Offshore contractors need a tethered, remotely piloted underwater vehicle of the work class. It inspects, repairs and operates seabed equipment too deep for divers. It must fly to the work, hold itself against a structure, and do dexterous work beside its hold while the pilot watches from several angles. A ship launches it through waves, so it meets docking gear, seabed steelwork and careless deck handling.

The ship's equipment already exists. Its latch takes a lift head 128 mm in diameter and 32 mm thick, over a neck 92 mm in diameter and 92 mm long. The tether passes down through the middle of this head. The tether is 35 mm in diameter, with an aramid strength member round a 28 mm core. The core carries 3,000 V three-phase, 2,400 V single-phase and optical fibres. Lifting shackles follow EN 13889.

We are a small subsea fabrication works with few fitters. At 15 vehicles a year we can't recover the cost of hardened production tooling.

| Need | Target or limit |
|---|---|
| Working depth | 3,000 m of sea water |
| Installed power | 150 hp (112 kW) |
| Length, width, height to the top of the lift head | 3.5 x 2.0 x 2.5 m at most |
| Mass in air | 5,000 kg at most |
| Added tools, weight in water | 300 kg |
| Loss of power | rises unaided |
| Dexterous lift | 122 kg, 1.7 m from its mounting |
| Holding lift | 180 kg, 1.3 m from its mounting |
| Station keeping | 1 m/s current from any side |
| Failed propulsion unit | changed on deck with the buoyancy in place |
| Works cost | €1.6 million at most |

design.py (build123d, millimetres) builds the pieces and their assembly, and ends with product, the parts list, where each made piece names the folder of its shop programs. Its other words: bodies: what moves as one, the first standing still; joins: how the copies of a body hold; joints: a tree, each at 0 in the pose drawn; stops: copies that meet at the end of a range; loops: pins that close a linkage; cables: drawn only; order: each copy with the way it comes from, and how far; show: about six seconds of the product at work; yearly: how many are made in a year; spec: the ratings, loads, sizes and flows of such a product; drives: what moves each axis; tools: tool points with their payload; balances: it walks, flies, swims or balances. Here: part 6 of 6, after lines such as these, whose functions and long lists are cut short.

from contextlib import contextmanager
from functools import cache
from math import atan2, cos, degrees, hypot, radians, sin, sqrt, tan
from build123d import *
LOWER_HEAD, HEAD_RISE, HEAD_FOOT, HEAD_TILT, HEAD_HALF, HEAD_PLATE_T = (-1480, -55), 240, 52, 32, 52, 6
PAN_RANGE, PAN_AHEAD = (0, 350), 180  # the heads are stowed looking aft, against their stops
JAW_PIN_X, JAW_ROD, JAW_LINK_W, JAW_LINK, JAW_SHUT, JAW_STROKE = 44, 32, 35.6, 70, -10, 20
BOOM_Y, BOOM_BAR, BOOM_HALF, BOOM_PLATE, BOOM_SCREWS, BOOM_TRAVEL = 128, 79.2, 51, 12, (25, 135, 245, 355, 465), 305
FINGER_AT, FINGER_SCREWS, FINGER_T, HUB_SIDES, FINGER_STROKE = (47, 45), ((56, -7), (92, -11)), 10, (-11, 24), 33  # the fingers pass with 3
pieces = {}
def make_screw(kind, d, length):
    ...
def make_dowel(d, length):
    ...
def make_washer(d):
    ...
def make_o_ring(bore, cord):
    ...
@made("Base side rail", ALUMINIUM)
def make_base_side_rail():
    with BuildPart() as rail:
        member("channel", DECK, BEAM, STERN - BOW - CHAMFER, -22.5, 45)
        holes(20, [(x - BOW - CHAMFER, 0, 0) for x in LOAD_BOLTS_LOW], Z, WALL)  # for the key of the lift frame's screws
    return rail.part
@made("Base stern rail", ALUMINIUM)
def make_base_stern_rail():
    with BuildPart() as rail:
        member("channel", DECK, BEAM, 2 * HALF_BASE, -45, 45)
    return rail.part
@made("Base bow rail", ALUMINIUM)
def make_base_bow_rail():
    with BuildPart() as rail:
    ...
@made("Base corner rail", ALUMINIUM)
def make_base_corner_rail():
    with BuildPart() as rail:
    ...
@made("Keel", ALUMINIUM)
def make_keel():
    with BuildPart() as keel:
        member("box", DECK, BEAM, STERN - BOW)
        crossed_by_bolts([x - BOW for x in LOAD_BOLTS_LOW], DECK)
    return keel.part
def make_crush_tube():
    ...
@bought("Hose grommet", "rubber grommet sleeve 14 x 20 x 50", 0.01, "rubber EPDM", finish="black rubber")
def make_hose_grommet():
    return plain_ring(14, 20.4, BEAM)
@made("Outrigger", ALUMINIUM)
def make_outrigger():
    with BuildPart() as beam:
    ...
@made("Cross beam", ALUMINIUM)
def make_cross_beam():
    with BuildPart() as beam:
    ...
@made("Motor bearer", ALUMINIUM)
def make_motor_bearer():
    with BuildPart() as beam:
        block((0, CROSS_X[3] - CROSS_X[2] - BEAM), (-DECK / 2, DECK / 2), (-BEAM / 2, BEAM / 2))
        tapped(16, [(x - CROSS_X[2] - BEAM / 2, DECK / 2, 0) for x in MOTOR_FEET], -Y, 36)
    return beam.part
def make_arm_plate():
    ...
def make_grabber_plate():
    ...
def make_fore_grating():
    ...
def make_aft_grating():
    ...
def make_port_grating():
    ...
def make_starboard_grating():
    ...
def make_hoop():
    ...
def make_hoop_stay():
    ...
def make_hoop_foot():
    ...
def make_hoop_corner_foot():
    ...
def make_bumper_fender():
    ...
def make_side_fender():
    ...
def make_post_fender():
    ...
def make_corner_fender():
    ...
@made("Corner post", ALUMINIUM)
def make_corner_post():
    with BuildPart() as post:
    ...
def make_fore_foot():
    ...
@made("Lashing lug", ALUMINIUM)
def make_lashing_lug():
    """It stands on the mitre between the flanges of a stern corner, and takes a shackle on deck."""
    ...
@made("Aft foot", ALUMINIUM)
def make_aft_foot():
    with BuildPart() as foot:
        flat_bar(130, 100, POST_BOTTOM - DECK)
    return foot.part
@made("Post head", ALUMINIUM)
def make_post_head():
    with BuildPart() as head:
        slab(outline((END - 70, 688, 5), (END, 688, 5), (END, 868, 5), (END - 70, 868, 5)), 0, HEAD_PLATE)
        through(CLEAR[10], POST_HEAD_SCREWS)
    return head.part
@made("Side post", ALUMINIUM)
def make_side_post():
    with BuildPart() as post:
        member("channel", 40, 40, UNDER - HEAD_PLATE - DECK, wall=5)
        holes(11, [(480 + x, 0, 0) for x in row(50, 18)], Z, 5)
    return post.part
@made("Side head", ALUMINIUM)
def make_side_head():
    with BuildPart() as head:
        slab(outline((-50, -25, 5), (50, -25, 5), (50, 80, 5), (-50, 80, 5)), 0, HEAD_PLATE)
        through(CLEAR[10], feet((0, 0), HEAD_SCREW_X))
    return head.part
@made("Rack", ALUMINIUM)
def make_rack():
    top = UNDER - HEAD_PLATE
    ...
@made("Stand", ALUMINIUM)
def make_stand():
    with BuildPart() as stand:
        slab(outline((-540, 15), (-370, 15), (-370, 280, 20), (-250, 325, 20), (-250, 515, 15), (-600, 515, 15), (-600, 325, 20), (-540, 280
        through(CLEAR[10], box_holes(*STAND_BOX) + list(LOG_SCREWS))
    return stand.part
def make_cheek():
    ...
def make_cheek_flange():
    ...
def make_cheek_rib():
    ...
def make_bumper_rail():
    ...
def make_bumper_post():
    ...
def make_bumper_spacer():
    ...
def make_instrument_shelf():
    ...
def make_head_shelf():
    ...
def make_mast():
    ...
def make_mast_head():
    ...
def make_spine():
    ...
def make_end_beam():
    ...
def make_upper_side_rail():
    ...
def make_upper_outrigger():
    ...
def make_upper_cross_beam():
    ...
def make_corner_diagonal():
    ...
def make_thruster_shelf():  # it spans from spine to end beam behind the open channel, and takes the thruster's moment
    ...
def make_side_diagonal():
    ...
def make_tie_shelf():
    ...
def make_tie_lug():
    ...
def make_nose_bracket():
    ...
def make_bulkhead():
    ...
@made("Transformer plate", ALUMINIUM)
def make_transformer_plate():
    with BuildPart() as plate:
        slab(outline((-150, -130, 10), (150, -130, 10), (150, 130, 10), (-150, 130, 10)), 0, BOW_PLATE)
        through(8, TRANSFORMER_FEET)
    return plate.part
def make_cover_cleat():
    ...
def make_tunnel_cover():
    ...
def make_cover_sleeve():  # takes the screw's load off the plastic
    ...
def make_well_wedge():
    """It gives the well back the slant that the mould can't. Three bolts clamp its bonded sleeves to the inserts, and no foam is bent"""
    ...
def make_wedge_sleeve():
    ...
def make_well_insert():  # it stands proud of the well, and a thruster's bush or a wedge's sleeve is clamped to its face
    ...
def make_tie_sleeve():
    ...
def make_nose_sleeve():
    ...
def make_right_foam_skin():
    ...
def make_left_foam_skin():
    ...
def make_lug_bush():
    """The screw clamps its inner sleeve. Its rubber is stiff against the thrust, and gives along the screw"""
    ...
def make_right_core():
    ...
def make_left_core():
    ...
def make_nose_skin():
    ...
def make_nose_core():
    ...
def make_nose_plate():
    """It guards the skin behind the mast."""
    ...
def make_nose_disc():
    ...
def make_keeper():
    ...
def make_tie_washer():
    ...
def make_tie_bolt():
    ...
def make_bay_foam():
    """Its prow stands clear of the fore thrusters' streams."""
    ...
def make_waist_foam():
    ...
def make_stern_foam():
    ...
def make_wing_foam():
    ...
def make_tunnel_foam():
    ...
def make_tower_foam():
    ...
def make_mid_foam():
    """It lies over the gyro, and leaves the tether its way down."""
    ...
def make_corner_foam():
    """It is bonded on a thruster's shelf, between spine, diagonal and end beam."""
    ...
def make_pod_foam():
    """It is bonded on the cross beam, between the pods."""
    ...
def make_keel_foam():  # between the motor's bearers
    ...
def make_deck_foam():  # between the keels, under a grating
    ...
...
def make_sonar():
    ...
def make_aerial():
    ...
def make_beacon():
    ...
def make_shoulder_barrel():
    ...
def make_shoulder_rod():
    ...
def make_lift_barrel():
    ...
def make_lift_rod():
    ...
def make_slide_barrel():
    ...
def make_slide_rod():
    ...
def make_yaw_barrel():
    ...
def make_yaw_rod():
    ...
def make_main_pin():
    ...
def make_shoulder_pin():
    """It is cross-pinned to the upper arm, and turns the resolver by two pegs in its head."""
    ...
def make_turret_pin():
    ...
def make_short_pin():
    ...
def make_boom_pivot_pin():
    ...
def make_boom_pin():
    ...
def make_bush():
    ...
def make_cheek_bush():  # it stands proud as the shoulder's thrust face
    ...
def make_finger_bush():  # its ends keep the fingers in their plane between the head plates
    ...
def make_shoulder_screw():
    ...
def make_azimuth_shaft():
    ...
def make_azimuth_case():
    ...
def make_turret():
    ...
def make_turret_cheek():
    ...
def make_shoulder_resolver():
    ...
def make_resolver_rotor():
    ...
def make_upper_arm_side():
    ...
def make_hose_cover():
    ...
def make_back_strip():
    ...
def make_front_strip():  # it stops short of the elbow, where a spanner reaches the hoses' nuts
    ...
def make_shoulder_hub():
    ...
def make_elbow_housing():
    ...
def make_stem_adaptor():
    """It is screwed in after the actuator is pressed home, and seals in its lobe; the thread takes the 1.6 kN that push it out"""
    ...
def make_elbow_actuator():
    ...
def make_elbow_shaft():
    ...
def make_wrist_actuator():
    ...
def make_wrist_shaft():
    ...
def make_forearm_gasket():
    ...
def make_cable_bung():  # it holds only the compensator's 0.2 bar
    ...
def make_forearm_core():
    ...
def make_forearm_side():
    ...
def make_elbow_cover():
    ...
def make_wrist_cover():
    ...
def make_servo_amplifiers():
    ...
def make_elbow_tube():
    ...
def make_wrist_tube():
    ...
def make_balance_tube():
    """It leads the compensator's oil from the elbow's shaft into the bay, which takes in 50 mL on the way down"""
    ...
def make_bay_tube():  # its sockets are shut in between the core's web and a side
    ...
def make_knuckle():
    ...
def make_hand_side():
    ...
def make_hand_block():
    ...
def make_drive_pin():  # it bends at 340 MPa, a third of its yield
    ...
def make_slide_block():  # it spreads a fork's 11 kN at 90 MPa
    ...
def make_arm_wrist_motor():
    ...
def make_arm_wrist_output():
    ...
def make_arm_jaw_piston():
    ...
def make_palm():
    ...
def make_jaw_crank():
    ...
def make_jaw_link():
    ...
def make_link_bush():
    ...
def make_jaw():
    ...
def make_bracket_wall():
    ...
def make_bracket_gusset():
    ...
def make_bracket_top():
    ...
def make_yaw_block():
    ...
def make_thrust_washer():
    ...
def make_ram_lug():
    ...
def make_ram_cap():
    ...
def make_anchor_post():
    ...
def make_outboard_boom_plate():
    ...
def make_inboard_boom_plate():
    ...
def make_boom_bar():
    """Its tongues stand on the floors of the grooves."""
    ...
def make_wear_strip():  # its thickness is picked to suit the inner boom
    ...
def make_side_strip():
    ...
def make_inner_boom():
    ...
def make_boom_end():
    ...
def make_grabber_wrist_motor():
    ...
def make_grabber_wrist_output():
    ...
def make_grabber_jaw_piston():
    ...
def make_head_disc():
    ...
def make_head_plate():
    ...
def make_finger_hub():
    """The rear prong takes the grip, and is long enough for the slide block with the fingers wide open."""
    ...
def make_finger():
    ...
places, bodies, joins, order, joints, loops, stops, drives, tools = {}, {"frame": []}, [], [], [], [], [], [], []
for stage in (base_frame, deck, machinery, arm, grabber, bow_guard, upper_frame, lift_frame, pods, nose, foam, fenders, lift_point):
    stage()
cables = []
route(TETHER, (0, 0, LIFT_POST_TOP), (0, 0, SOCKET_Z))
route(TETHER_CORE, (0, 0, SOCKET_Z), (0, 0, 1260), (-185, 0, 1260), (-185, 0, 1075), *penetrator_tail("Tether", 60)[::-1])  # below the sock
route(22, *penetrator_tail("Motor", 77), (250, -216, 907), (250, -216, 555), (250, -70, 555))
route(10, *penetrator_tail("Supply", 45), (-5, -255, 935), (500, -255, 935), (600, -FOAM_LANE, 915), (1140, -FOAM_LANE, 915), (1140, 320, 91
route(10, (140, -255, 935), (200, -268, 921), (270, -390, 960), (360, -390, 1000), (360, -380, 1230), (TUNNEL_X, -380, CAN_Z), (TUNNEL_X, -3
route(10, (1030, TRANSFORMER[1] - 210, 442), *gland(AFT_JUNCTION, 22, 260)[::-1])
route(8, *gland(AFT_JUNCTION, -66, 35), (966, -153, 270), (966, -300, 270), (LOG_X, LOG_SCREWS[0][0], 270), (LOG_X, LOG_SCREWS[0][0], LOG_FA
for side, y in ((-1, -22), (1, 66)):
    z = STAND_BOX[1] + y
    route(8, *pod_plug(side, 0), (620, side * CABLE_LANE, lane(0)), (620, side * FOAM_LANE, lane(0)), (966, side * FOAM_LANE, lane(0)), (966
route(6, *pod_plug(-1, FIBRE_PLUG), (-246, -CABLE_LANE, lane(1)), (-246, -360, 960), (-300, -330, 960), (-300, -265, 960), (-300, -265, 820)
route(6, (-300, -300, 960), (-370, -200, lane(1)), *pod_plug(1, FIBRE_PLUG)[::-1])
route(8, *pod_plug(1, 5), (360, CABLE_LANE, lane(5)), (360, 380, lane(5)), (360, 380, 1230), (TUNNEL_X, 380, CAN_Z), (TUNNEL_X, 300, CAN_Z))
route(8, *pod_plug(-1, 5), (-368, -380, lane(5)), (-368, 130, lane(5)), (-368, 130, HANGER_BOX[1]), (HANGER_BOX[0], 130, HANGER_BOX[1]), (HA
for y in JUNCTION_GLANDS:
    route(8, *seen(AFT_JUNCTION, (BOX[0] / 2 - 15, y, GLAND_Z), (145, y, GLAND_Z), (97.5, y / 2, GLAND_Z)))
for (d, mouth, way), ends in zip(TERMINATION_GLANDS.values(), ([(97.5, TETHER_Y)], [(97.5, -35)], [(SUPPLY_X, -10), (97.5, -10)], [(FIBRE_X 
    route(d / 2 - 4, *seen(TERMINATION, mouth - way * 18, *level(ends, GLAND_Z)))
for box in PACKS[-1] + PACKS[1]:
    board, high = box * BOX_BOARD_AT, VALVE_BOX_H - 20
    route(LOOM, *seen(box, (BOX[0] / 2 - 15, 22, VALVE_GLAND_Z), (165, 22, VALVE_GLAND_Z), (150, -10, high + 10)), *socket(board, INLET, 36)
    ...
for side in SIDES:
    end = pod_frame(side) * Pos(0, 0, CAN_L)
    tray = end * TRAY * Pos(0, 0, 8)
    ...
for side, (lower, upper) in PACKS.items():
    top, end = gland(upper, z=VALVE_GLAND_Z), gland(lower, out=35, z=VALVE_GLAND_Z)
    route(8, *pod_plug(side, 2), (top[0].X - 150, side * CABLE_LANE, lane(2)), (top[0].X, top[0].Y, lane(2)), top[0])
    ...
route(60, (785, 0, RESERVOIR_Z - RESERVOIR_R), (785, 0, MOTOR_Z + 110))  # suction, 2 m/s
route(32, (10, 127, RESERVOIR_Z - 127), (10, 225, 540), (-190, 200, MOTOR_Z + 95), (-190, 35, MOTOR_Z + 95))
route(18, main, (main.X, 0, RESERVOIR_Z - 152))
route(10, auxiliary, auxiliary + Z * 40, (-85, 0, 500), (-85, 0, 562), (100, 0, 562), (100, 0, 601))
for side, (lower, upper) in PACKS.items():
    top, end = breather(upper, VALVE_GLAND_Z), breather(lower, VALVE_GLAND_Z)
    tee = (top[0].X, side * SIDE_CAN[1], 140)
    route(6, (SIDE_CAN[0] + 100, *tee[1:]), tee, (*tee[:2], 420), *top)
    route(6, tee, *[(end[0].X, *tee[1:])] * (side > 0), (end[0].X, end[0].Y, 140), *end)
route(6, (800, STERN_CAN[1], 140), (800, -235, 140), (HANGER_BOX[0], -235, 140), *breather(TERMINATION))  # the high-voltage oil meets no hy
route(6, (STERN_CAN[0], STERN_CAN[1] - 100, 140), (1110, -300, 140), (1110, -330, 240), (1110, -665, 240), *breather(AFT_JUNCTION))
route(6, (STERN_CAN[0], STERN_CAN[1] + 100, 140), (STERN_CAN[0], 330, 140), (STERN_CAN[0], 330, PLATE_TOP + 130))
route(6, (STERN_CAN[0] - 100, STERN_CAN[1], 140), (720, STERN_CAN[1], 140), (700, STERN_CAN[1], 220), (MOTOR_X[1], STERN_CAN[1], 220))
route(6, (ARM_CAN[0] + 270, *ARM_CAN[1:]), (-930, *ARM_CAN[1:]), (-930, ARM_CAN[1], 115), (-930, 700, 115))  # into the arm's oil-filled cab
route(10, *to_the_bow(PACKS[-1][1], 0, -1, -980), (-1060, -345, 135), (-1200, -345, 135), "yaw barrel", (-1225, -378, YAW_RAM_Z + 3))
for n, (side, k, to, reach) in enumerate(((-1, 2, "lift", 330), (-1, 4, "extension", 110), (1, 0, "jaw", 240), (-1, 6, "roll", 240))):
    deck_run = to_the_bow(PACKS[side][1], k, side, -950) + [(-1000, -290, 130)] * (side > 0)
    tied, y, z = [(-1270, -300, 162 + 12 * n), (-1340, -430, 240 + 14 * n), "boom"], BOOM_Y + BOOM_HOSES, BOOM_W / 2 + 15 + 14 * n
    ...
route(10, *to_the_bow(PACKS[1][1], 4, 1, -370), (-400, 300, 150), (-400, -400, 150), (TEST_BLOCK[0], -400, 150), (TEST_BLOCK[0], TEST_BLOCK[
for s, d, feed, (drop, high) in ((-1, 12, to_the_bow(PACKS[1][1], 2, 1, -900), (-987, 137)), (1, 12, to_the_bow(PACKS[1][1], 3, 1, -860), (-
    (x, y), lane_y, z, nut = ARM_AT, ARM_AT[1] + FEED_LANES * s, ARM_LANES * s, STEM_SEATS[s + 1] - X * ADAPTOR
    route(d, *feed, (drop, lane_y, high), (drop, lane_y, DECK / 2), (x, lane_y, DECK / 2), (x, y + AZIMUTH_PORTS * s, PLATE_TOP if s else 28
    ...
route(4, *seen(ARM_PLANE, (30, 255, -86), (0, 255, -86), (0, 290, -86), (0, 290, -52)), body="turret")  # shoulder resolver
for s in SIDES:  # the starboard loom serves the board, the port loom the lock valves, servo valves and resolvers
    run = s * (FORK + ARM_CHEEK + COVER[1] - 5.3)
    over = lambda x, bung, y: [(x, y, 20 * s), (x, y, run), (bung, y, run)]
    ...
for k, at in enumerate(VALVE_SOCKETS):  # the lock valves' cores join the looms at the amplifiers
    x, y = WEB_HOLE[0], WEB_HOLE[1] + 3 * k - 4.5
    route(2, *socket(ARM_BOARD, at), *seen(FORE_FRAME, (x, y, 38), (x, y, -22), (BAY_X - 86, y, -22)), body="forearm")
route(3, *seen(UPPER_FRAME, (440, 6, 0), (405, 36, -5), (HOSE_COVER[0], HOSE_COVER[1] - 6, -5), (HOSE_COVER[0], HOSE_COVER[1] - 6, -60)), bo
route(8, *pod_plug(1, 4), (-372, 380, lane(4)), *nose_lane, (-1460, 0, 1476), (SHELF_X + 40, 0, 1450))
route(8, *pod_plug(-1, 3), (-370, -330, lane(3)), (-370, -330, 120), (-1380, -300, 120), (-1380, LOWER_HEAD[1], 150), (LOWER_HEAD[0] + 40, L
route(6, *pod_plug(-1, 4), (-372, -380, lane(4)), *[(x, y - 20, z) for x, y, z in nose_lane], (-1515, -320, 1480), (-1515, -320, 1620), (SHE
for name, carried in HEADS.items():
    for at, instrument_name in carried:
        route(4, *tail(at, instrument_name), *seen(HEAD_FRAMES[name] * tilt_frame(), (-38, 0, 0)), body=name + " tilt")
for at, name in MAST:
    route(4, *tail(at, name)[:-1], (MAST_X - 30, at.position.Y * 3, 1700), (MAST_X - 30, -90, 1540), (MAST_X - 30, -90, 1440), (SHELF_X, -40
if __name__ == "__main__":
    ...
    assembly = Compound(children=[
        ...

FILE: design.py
        *[at * make_deck_foam() for at in places["Deck foam"]],  # Deck foam
        *[at * make_tie_washer() for at in places["Tie washer"]],  # Tie washer
        *[at * make_keel_foam() for at in places["Keel foam"]],  # Keel foam
        *[at * make_fore_grating() for at in places["Fore grating"]],  # Fore grating
        *[at * make_aft_grating() for at in places["Aft grating"]],  # Aft grating
        *[at * make_port_grating() for at in places["Port grating"]],  # Port grating
        *[at * make_starboard_grating() for at in places["Starboard grating"]],  # Starboard grating
        *[at * make_hoop() for at in places["Hoop"]],  # Hoop
        *[at * make_hoop_stay() for at in places["Hoop stay"]],  # Hoop stay
        *[at * make_hoop_foot() for at in places["Hoop foot"]],  # Hoop foot
        *[at * make_hoop_corner_foot() for at in places["Hoop corner foot"]],  # Hoop corner foot
        *[at * make_anode() for at in places["Anode"]],  # Anode
        *[at * make_pan_base() for at in places["Pan base"]],  # Pan base
        *[at * make_pan_head() for at in places["Pan head"]],  # Pan head
        *[at * make_tilt_shaft() for at in places["Tilt shaft"]],  # Tilt shaft
        *[at * make_camera_bracket() for at in places["Camera bracket"]],  # Camera bracket
        *[at * make_keeper() for at in places["Keeper"]],  # Keeper
        *[at * make_zoom_camera() for at in places["Zoom camera"]],  # Zoom camera
        *[at * make_lamp_bracket() for at in places["Lamp bracket"]],  # Lamp bracket
        *[at * make_lamp() for at in places["Lamp"]],  # Lamp
        *[at * make_small_camera() for at in places["Small camera"]],  # Small camera
        *[at * make_valve_box() for at in places["Valve box"]],  # Valve box
        *[at * make_valve_bank() for at in places["Valve bank"]],  # Valve bank
        *[at * make_servo_board() for at in places["Servo board"]],  # Servo board
        *[at * make_adaptor_m20() for at in places["Adaptor M20"]],  # Adaptor M20
        *[at * make_adaptor_m24() for at in places["Adaptor M24"]],  # Adaptor M24
        *[at * make_adaptor_m12() for at in places["Adaptor M12"]],  # Adaptor M12
        *[at * make_connector() for at in places["Connector"]],  # Connector
        *[at * make_box_gasket() for at in places["Box gasket"]],  # Box gasket
        *[at * make_box_lid() for at in places["Box lid"]],  # Box lid
        *[at * make_bleed_plug() for at in places["Bleed plug"]],  # Bleed plug
        *[at * make_tool_valve_bank() for at in places["Tool valve bank"]],  # Tool valve bank
        *[at * make_filter() for at in places["Filter"]],  # Filter
        *[at * make_compensator() for at in places["Compensator"]],  # Compensator
        *[at * make_velocity_log() for at in places["Velocity log"]],  # Velocity log
        *[at * make_junction_box() for at in places["Junction box"]],  # Junction box
        *[at * make_terminal_block() for at in places["Terminal block"]],  # Terminal block
        *[at * make_power_connector() for at in places["Power connector"]],  # Power connector
        *[at * make_electric_motor() for at in places["Electric motor"]],  # Electric motor
        *[at * make_auxiliary_pump() for at in places["Auxiliary pump"]],  # Auxiliary pump
        *[at * make_main_pump() for at in places["Main pump"]],  # Main pump
        *[at * make_transformer() for at in places["Transformer"]],  # Transformer
        *[at * make_test_manifold() for at in places["Test manifold"]],  # Test manifold
        *[at * make_trim_weight() for at in places["Trim weight"]],  # Trim weight
        *[at * make_arm_plate() for at in places["Arm plate"]],  # Arm plate
        *[at * make_azimuth_shaft() for at in places["Azimuth shaft"]],  # Azimuth shaft
        *[at * make_azimuth_case() for at in places["Azimuth case"]],  # Azimuth case
        *[at * make_turret() for at in places["Turret"]],  # Turret
        *[at * make_turret_cheek() for at in places["Turret cheek"]],  # Turret cheek
        *[at * make_cheek_bush() for at in places["Cheek bush"]],  # Cheek bush
        *[at * make_elbow_housing() for at in places["Elbow housing"]],  # Elbow housing
        *[at * make_upper_arm_side() for at in places["Upper arm side"]],  # Upper arm side
        *[at * make_back_strip() for at in places["Back strip"]],  # Back strip
        *[at * make_front_strip() for at in places["Front strip"]],  # Front strip
        *[at * make_shoulder_hub() for at in places["Shoulder hub"]],  # Shoulder hub
        *[at * make_hose_cover() for at in places["Hose cover"]],  # Hose cover
        *[at * make_elbow_actuator() for at in places["Elbow actuator"]],  # Elbow actuator
        *[at * make_elbow_shaft() for at in places["Elbow shaft"]],  # Elbow shaft
        *[at * make_stem_adaptor() for at in places["Stem adaptor"]],  # Stem adaptor
        *[at * make_shoulder_pin() for at in places["Shoulder pin"]],  # Shoulder pin
        *[at * make_shoulder_resolver() for at in places["Shoulder resolver"]],  # Shoulder resolver
        *[at * make_resolver_rotor() for at in places["Resolver rotor"]],  # Resolver rotor
        *[at * make_shoulder_barrel() for at in places["Shoulder barrel"]],  # Shoulder barrel
        *[at * make_shoulder_rod() for at in places["Shoulder rod"]],  # Shoulder rod
        *[at * make_short_pin() for at in places["Short pin"]],  # Short pin
        *[at * make_turret_pin() for at in places["Turret pin"]],  # Turret pin
        *[at * make_forearm_side() for at in places["Forearm side"]],  # Forearm side
        *[at * make_cable_bung() for at in places["Cable bung"]],  # Cable bung
        *[at * make_forearm_gasket() for at in places["Forearm gasket"]],  # Forearm gasket
        *[at * make_forearm_core() for at in places["Forearm core"]],  # Forearm core
        *[at * make_driver_board() for at in places["Driver board"]],  # Driver board
        *[at * make_servo_amplifiers() for at in places["Servo amplifiers"]],  # Servo amplifiers
        *[at * make_bay_tube() for at in places["Bay tube"]],  # Bay tube
        *[at * make_knuckle() for at in places["Knuckle"]],  # Knuckle
        *[at * make_wrist_actuator() for at in places["Wrist actuator"]],  # Wrist actuator
        *[at * make_wrist_shaft() for at in places["Wrist shaft"]],  # Wrist shaft
        *[at * make_balance_tube() for at in places["Balance tube"]],  # Balance tube
        *[at * make_elbow_tube() for at in places["Elbow tube"]],  # Elbow tube
        *[at * make_elbow_cover() for at in places["Elbow cover"]],  # Elbow cover
        *[at * make_wrist_tube() for at in places["Wrist tube"]],  # Wrist tube
        *[at * make_wrist_cover() for at in places["Wrist cover"]],  # Wrist cover
        *[at * make_hand_side() for at in places["Hand side"]],  # Hand side
        *[at * make_hand_block() for at in places["Hand block"]],  # Hand block
        *[at * make_arm_wrist_motor() for at in places["Arm wrist motor"]],  # Arm wrist motor
        *[at * make_arm_wrist_output() for at in places["Arm wrist output"]],  # Arm wrist output
        *[at * make_arm_jaw_piston() for at in places["Arm jaw piston"]],  # Arm jaw piston
        *[at * make_slide_block() for at in places["Slide block"]],  # Slide block
        *[at * make_drive_pin() for at in places["Drive pin"]],  # Drive pin
        *[at * make_palm() for at in places["Palm"]],  # Palm
        *[at * make_jaw_crank() for at in places["Jaw crank"]],  # Jaw crank
        *[at * make_link_bush() for at in places["Link bush"]],  # Link bush
        *[at * make_jaw_link() for at in places["Jaw link"]],  # Jaw link
        *[at * make_jaw() for at in places["Jaw"]],  # Jaw
        *[at * make_grabber_plate() for at in places["Grabber plate"]],  # Grabber plate
        *[at * make_bracket_wall() for at in places["Bracket wall"]],  # Bracket wall
        *[at * make_bracket_gusset() for at in places["Bracket gusset"]],  # Bracket gusset
        *[at * make_bracket_top() for at in places["Bracket top"]],  # Bracket top
        *[at * make_anchor_post() for at in places["Anchor post"]],  # Anchor post
        *[at * make_ram_lug() for at in places["Ram lug"]],  # Ram lug
        *[at * make_ram_cap() for at in places["Ram cap"]],  # Ram cap
        *[at * make_yaw_block() for at in places["Yaw block"]],  # Yaw block
        *[at * make_bush() for at in places["Bush"]],  # Bush
        *[at * make_thrust_washer() for at in places["Thrust washer"]],  # Thrust washer
        *[at * make_main_pin() for at in places["Main pin"]],  # Main pin
        *[at * make_yaw_barrel() for at in places["Yaw barrel"]],  # Yaw barrel
        *[at * make_yaw_rod() for at in places["Yaw rod"]],  # Yaw rod
        *[at * make_shoulder_screw() for at in places["Shoulder screw"]],  # Shoulder screw
        *[at * make_outboard_boom_plate() for at in places["Outboard boom plate"]],  # Outboard boom plate
        *[at * make_side_strip() for at in places["Side strip"]],  # Side strip
        *[at * make_boom_bar() for at in places["Boom bar"]],  # Boom bar
        *[at * make_wear_strip() for at in places["Wear strip"]],  # Wear strip

        *[at * make_inboard_boom_plate() for at in places["Inboard boom plate"]],  # Inboard boom plate
        *[at * make_inner_boom() for at in places["Inner boom"]],  # Inner boom
        *[at * make_boom_end() for at in places["Boom end"]],  # Boom end
        *[at * make_slide_barrel() for at in places["Slide barrel"]],  # Slide barrel
        *[at * make_slide_rod() for at in places["Slide rod"]],  # Slide rod
        *[at * make_boom_pin() for at in places["Boom pin"]],  # Boom pin
        *[at * make_grabber_wrist_motor() for at in places["Grabber wrist motor"]],  # Grabber wrist motor
        *[at * make_grabber_wrist_output() for at in places["Grabber wrist output"]],  # Grabber wrist output
        *[at * make_grabber_jaw_piston() for at in places["Grabber jaw piston"]],  # Grabber jaw piston
        *[at * make_head_disc() for at in places["Head disc"]],  # Head disc
        *[at * make_head_plate() for at in places["Head plate"]],  # Head plate
        *[at * make_finger_hub() for at in places["Finger hub"]],  # Finger hub
        *[at * make_finger_bush() for at in places["Finger bush"]],  # Finger bush
        *[at * make_finger() for at in places["Finger"]],  # Finger
        *[at * make_boom_pivot_pin() for at in places["Boom pivot pin"]],  # Boom pivot pin
        *[at * make_lift_barrel() for at in places["Lift barrel"]],  # Lift barrel
        *[at * make_lift_rod() for at in places["Lift rod"]],  # Lift rod
        *[at * make_arm_compensator() for at in places["Arm compensator"]],  # Arm compensator
        *[at * make_bumper_rail() for at in places["Bumper rail"]],  # Bumper rail
        *[at * make_bumper_spacer() for at in places["Bumper spacer"]],  # Bumper spacer
        *[at * make_bumper_post() for at in places["Bumper post"]],  # Bumper post
        *[at * make_cheek() for at in places["Cheek"]],  # Cheek
        *[at * make_cheek_flange() for at in places["Cheek flange"]],  # Cheek flange
        *[at * make_cheek_rib() for at in places["Cheek rib"]],  # Cheek rib
        *[at * make_fore_foot() for at in places["Fore foot"]],  # Fore foot
        *[at * make_instrument_shelf() for at in places["Instrument shelf"]],  # Instrument shelf
        *[at * make_head_shelf() for at in places["Head shelf"]],  # Head shelf
        *[at * make_mast() for at in places["Mast"]],  # Mast
        *[at * make_mast_head() for at in places["Mast head"]],  # Mast head
        *[at * make_gauge_panel() for at in places["Gauge panel"]],  # Gauge panel
        *[at * make_sonar() for at in places["Sonar"]],  # Sonar
        *[at * make_aerial() for at in places["Aerial"]],  # Aerial
        *[at * make_beacon() for at in places["Beacon"]],  # Beacon
        *[at * make_end_beam() for at in places["End beam"]],  # End beam
        *[at * make_spine() for at in places["Spine"]],  # Spine
        *[at * make_upper_cross_beam() for at in places["Upper cross beam"]],  # Upper cross beam
        *[at * make_upper_outrigger() for at in places["Upper outrigger"]],  # Upper outrigger
        *[at * make_upper_side_rail() for at in places["Upper side rail"]],  # Upper side rail
        *[at * make_corner_diagonal() for at in places["Corner diagonal"]],  # Corner diagonal
        *[at * make_side_diagonal() for at in places["Side diagonal"]],  # Side diagonal
        *[at * make_thruster_shelf() for at in places["Thruster shelf"]],  # Thruster shelf
        *[at * make_tie_lug() for at in places["Tie lug"]],  # Tie lug
        *[at * make_corner_foam() for at in places["Corner foam"]],  # Corner foam
        *[at * make_tie_shelf() for at in places["Tie shelf"]],  # Tie shelf
        *[at * make_nose_bracket() for at in places["Nose bracket"]],  # Nose bracket
        *[at * make_cover_cleat() for at in places["Cover cleat"]],  # Cover cleat
        *[at * make_pod_saddle() for at in places["Pod saddle"]],  # Pod saddle
        *[at * make_bulkhead() for at in places["Bulkhead"]],  # Bulkhead
        *[at * make_bay_foam() for at in places["Bay foam"]],  # Bay foam
        *[at * make_waist_foam() for at in places["Waist foam"]],  # Waist foam
        *[at * make_stern_foam() for at in places["Stern foam"]],  # Stern foam
        *[at * make_reservoir() for at in places["Reservoir"]],  # Reservoir
        *[at * make_horizontal_duct() for at in places["Horizontal duct"]],  # Horizontal duct
        *[at * make_horizontal_spider() for at in places["Horizontal spider"]],  # Horizontal spider
        *[at * make_duct_saddle() for at in places["Duct saddle"]],  # Duct saddle
        *[at * make_duct_stay() for at in places["Duct stay"]],  # Duct stay
        *[at * make_duct_pad() for at in places["Duct pad"]],  # Duct pad
        *[at * make_bearing_housing() for at in places["Bearing housing"]],  # Bearing housing
        *[at * make_propeller_shaft() for at in places["Propeller shaft"]],  # Propeller shaft
        *[at * make_bearing_cone() for at in places["Bearing cone"]],  # Bearing cone
        *[at * make_bearing_cup() for at in places["Bearing cup"]],  # Bearing cup
        *[at * make_wear_ring() for at in places["Wear ring"]],  # Wear ring
        *[at * make_thruster_anode() for at in places["Thruster anode"]],  # Thruster anode
        *[at * make_bearing_shim() for at in places["Bearing shim"]],  # Bearing shim
        *[at * make_seal_carrier() for at in places["Seal carrier"]],  # Seal carrier
        *[at * make_shaft_seal() for at in places["Shaft seal"]],  # Shaft seal
        *[at * make_propeller_key() for at in places["Propeller key"]],  # Propeller key
        *[at * make_horizontal_propeller() for at in places["Horizontal propeller"]],  # Horizontal propeller
        *[at * make_spinner() for at in places["Spinner"]],  # Spinner
        *[at * make_horizontal_motor() for at in places["Horizontal motor"]],  # Horizontal motor
        *[at * make_horizontal_rotor() for at in places["Horizontal rotor"]],  # Horizontal rotor
        *[at * make_load_plate() for at in places["Load plate"]],  # Load plate
        *[at * make_tower_plate() for at in places["Tower plate"]],  # Tower plate
        *[at * make_tower_top() for at in places["Tower top"]],  # Tower top
        *[at * make_lift_eye() for at in places["Lift eye"]],  # Lift eye
        *[at * make_eye_cheek() for at in places["Eye cheek"]],  # Eye cheek
        *[at * make_hanger() for at in places["Hanger"]],  # Hanger
        *[at * make_tether_socket() for at in places["Tether socket"]],  # Tether socket
        *[at * make_tether_potting() for at in places["Tether potting"]],  # Tether potting
        *[at * make_mid_foam() for at in places["Mid foam"]],  # Mid foam
        *[at * make_tower_foam() for at in places["Tower foam"]],  # Tower foam
        *[at * make_termination_box() for at in places["Termination box"]],  # Termination box
        *[at * make_tether_penetrator() for at in places["Tether penetrator"]],  # Tether penetrator
        *[at * make_motor_penetrator() for at in places["Motor penetrator"]],  # Motor penetrator
        *[at * make_supply_penetrator() for at in places["Supply penetrator"]],  # Supply penetrator
        *[at * make_fibre_penetrator() for at in places["Fibre penetrator"]],  # Fibre penetrator
        *[at * make_gyro() for at in places["Gyro"]],  # Gyro
        *[at * make_lift_shim() for at in places["Lift shim"]],  # Lift shim
        *[at * make_crush_tube() for at in places["Crush tube"]],  # Crush tube
        *[at * make_wing_foam() for at in places["Wing foam"]],  # Wing foam
        *[at * make_pod_foam() for at in places["Pod foam"]],  # Pod foam
        *[at * make_pod_tube() for at in places["Pod tube"]],  # Pod tube
        *[at * make_blank_cap() for at in places["Blank cap"]],  # Blank cap
        *[at * make_connector_cap() for at in places["Connector cap"]],  # Connector cap
        *[at * make_optical_connector() for at in places["Optical connector"]],  # Optical connector
        *[at * make_chassis_foot() for at in places["Chassis foot"]],  # Chassis foot
        *[at * make_chassis() for at in places["Chassis"]],  # Chassis
        *[at * make_computer() for at in places["Computer"]],  # Computer
        *[at * make_power_supply() for at in places["Power supply"]],  # Power supply
        *[at * make_lamp_transformer() for at in places["Lamp transformer"]],  # Lamp transformer
        *[at * make_pod_strap() for at in places["Pod strap"]],  # Pod strap
        *[at * make_tunnel_foam() for at in places["Tunnel foam"]],  # Tunnel foam
        *[at * make_nose_skin() for at in places["Nose skin"]],  # Nose skin
        *[at * make_nose_sleeve() for at in places["Nose sleeve"]],  # Nose sleeve
        *[at * make_nose_core() for at in places["Nose core"]],  # Nose core
        *[at * make_nose_disc() for at in places["Nose disc"]],  # Nose disc
        *[at * make_nose_plate() for at in places["Nose plate"]],  # Nose plate
        *[at * make_tie_bolt() for at in places["Tie bolt"]],  # Tie bolt
        *[at * make_right_foam_skin() for at in places["Right foam skin"]],  # Right foam skin
        *[at * make_tie_sleeve() for at in places["Tie sleeve"]],  # Tie sleeve
        *[at * make_well_insert() for at in places["Well insert"]],  # Well insert
        *[at * make_right_core() for at in places["Right core"]],  # Right core
        *[at * make_well_wedge() for at in places["Well wedge"]],  # Well wedge
        *[at * make_wedge_sleeve() for at in places["Wedge sleeve"]],  # Wedge sleeve
        *[at * make_vertical_duct() for at in places["Vertical duct"]],  # Vertical duct
        *[at * make_vertical_spider() for at in places["Vertical spider"]],  # Vertical spider
        *[at * make_duct_lug() for at in places["Duct lug"]],  # Duct lug
        *[at * make_lug_bush() for at in places["Lug bush"]],  # Lug bush
        *[at * make_vertical_propeller() for at in places["Vertical propeller"]],  # Vertical propeller
        *[at * make_vertical_motor() for at in places["Vertical motor"]],  # Vertical motor
        *[at * make_vertical_rotor() for at in places["Vertical rotor"]],  # Vertical rotor
        *[at * make_left_foam_skin() for at in places["Left foam skin"]],  # Left foam skin
        *[at * make_left_core() for at in places["Left core"]],  # Left core
        *[at * make_tunnel_cover() for at in places["Tunnel cover"]],  # Tunnel cover
        *[at * make_cover_sleeve() for at in places["Cover sleeve"]],  # Cover sleeve
        *[at * make_post_fender() for at in places["Post fender"]],  # Post fender
        *[at * make_side_fender() for at in places["Side fender"]],  # Side fender
        *[at * make_corner_fender() for at in places["Corner fender"]],  # Corner fender
        *[at * make_bumper_fender() for at in places["Bumper fender"]],  # Bumper fender
        *[at * make_collar() for at in places["Collar"]],  # Collar
        *[at * make_lift_ear() for at in places["Lift ear"]],  # Lift ear
        *[at * make_lift_post() for at in places["Lift post"]],  # Lift post
        *[at * make_tether_guide() for at in places["Tether guide"]],  # Tether guide
        *[at * make_lift_pin() for at in places["Lift pin"]],  # Lift pin
        *[at * make_master_link() for at in places["Master link"]],  # Master link
        *[at * make_sling_leg() for at in places["Sling leg"]],  # Sling leg
        *[at * make_shackle() for at in places["Shackle"]],  # Shackle
        *[at * make_shackle_pin() for at in places["Shackle pin"]],  # Shackle pin
        *[at * make_screw("Hex bolt", 12, 50) for at in places["Hex bolt M12x50"]],  # Hex bolt M12x50
        *[at * make_screw("Hex bolt", 10, 35) for at in places["Hex bolt M10x35"]],  # Hex bolt M10x35
        *[at * make_screw("Hex bolt", 10, 20) for at in places["Hex bolt M10x20"]],  # Hex bolt M10x20
        *[at * make_screw("Cap screw", 8, 20) for at in places["Cap screw M8x20"]],  # Cap screw M8x20
        *[at * make_screw("Button screw", 8, 16) for at in places["Button screw M8x16"]],  # Button screw M8x16
        *[at * make_screw("Button screw", 6, 16) for at in places["Button screw M6x16"]],  # Button screw M6x16
        *[at * make_screw("Cap screw", 8, 35) for at in places["Cap screw M8x35"]],  # Cap screw M8x35
        *[at * make_screw("Cap screw", 8, 55) for at in places["Cap screw M8x55"]],  # Cap screw M8x55
        *[at * make_screw("Cap screw", 3, 8) for at in places["Cap screw M3x8"]],  # Cap screw M3x8
        *[at * make_screw("Cap screw", 6, 25) for at in places["Cap screw M6x25"]],  # Cap screw M6x25
        *[at * make_screw("Hex bolt", 10, 25) for at in places["Hex bolt M10x25"]],  # Hex bolt M10x25
        *[at * make_screw("Hex bolt", 8, 35) for at in places["Hex bolt M8x35"]],  # Hex bolt M8x35
        *[at * make_screw("Cap screw", 8, 30) for at in places["Cap screw M8x30"]],  # Cap screw M8x30

        *[at * make_screw("Hex bolt", 16, 50) for at in places["Hex bolt M16x50"]],  # Hex bolt M16x50
        *[at * make_screw("Hex bolt", 8, 25) for at in places["Hex bolt M8x25"]],  # Hex bolt M8x25
        *[at * make_screw("Cap screw", 10, 25) for at in places["Cap screw M10x25"]],  # Cap screw M10x25
        *[at * make_screw("Cap screw", 10, 30) for at in places["Cap screw M10x30"]],  # Cap screw M10x30
        *[at * make_screw("Button screw", 5, 30) for at in places["Button screw M5x30"]],  # Button screw M5x30
        *[at * make_screw("Button screw", 5, 8) for at in places["Button screw M5x8"]],  # Button screw M5x8
        *[at * make_dowel(8, 40) for at in places["Dowel 8x40"]],  # Dowel 8x40
        *[at * make_screw("Cap screw", 6, 45) for at in places["Cap screw M6x45"]],  # Cap screw M6x45
        *[at * make_screw("Cap screw", 6, 20) for at in places["Cap screw M6x20"]],  # Cap screw M6x20
        *[at * make_screw("Button screw", 6, 20) for at in places["Button screw M6x20"]],  # Button screw M6x20
        *[at * make_dowel(8, 60) for at in places["Dowel 8x60"]],  # Dowel 8x60
        *[at * make_dowel(8, 50) for at in places["Dowel 8x50"]],  # Dowel 8x50
        *[at * make_screw("Cap screw", 8, 60) for at in places["Cap screw M8x60"]],  # Cap screw M8x60
        *[at * make_screw("Button screw", 8, 20) for at in places["Button screw M8x20"]],  # Button screw M8x20
        *[at * make_screw("Button screw", 8, 25) for at in places["Button screw M8x25"]],  # Button screw M8x25
        *[at * make_dowel(20, 90) for at in places["Dowel 20x90"]],  # Dowel 20x90
        *[at * make_screw("Cap screw", 10, 35) for at in places["Cap screw M10x35"]],  # Cap screw M10x35
        *[at * make_dowel(20, 100) for at in places["Dowel 20x100"]],  # Dowel 20x100
        *[at * make_screw("Cap screw", 8, 25) for at in places["Cap screw M8x25"]],  # Cap screw M8x25
        *[at * make_screw("Hex bolt", 12, 35) for at in places["Hex bolt M12x35"]],  # Hex bolt M12x35
        *[at * make_screw("Hex bolt", 12, 100) for at in places["Hex bolt M12x100"]],  # Hex bolt M12x100
        *[at * make_o_ring(59, 2) for at in places["O-ring 59x2"]],  # O-ring 59x2
        *[at * make_screw("Cap screw", 8, 45) for at in places["Cap screw M8x45"]],  # Cap screw M8x45
        *[at * make_screw("Cap screw", 12, 45) for at in places["Cap screw M12x45"]],  # Cap screw M12x45
        *[at * make_o_ring(68, 2) for at in places["O-ring 68x2"]],  # O-ring 68x2
        *[at * make_screw("Hex bolt", 10, 30) for at in places["Hex bolt M10x30"]],  # Hex bolt M10x30
        *[at * make_screw("Cap screw", 16, 70) for at in places["Cap screw M16x70"]],  # Cap screw M16x70
        *[at * make_o_ring(191, 5) for at in places["O-ring 191x5"]],  # O-ring 191x5
        *[at * make_screw("Cap screw", 8, 40) for at in places["Cap screw M8x40"]],  # Cap screw M8x40
        *[at * make_screw("Cap screw", 6, 12) for at in places["Cap screw M6x12"]],  # Cap screw M6x12
        *[at * make_screw("Cap screw", 8, 80) for at in places["Cap screw M8x80"]],  # Cap screw M8x80
        *[at * make_screw("Cap screw", 12, 60) for at in places["Cap screw M12x60"]],  # Cap screw M12x60
        *[at * make_washer(10) for at in places["Washer M10"]],  # Washer M10
        *[at * make_screw("Cap screw", 12, 100) for at in places["Cap screw M12x100"]],  # Cap screw M12x100
    ])




def swim(turns):
    return {d["joint"]: 360 * turns for d in drives if not d["brake"]}


product = {
    "name": "Work-class remotely operated vehicle",
    "yearly": 15,
    "pieces": pieces,
    "bodies": bodies,
    "joins": joins,
    "joints": joints,
    "loops": loops,
    "stops": stops,
    "drives": drives,
    "tools": tools,
    "cables": cables,
    "order": order,
    "balances": True,
    "show": [
        {"move": {**swim(1), "elbow": 85, "grabber lift": -40, "lower tilt": -HEAD_TILT, "upper tilt": -15, "lower pan": PAN_AHEAD / 2, "upper pan": PAN_AHEAD / 2}, "seconds": 1.5},
        {"move": {**swim(2), "azimuth": 15, "shoulder": -35, "elbow": 115, "wrist pitch": 25, "arm jaw": JAW_STROKE, "grabber yaw": -25, "grabber lift": -55, "extension": BOOM_TRAVEL,
                  "grabber jaw": FINGER_STROKE, "lower pan": PAN_AHEAD, "upper pan": PAN_AHEAD}, "seconds": 2},
        {"move": {**swim(3), "wrist yaw": 30, "arm jaw": 4, "grabber jaw": 6, "upper tilt": 0}, "seconds": 1},
        {"move": {**swim(4), "arm roll": 180, "grabber roll": 90, "wrist yaw": 0, "shoulder": -20, "extension": 100}, "seconds": 1.5},
    ],
    "spec": {"grams": 4400000},
}
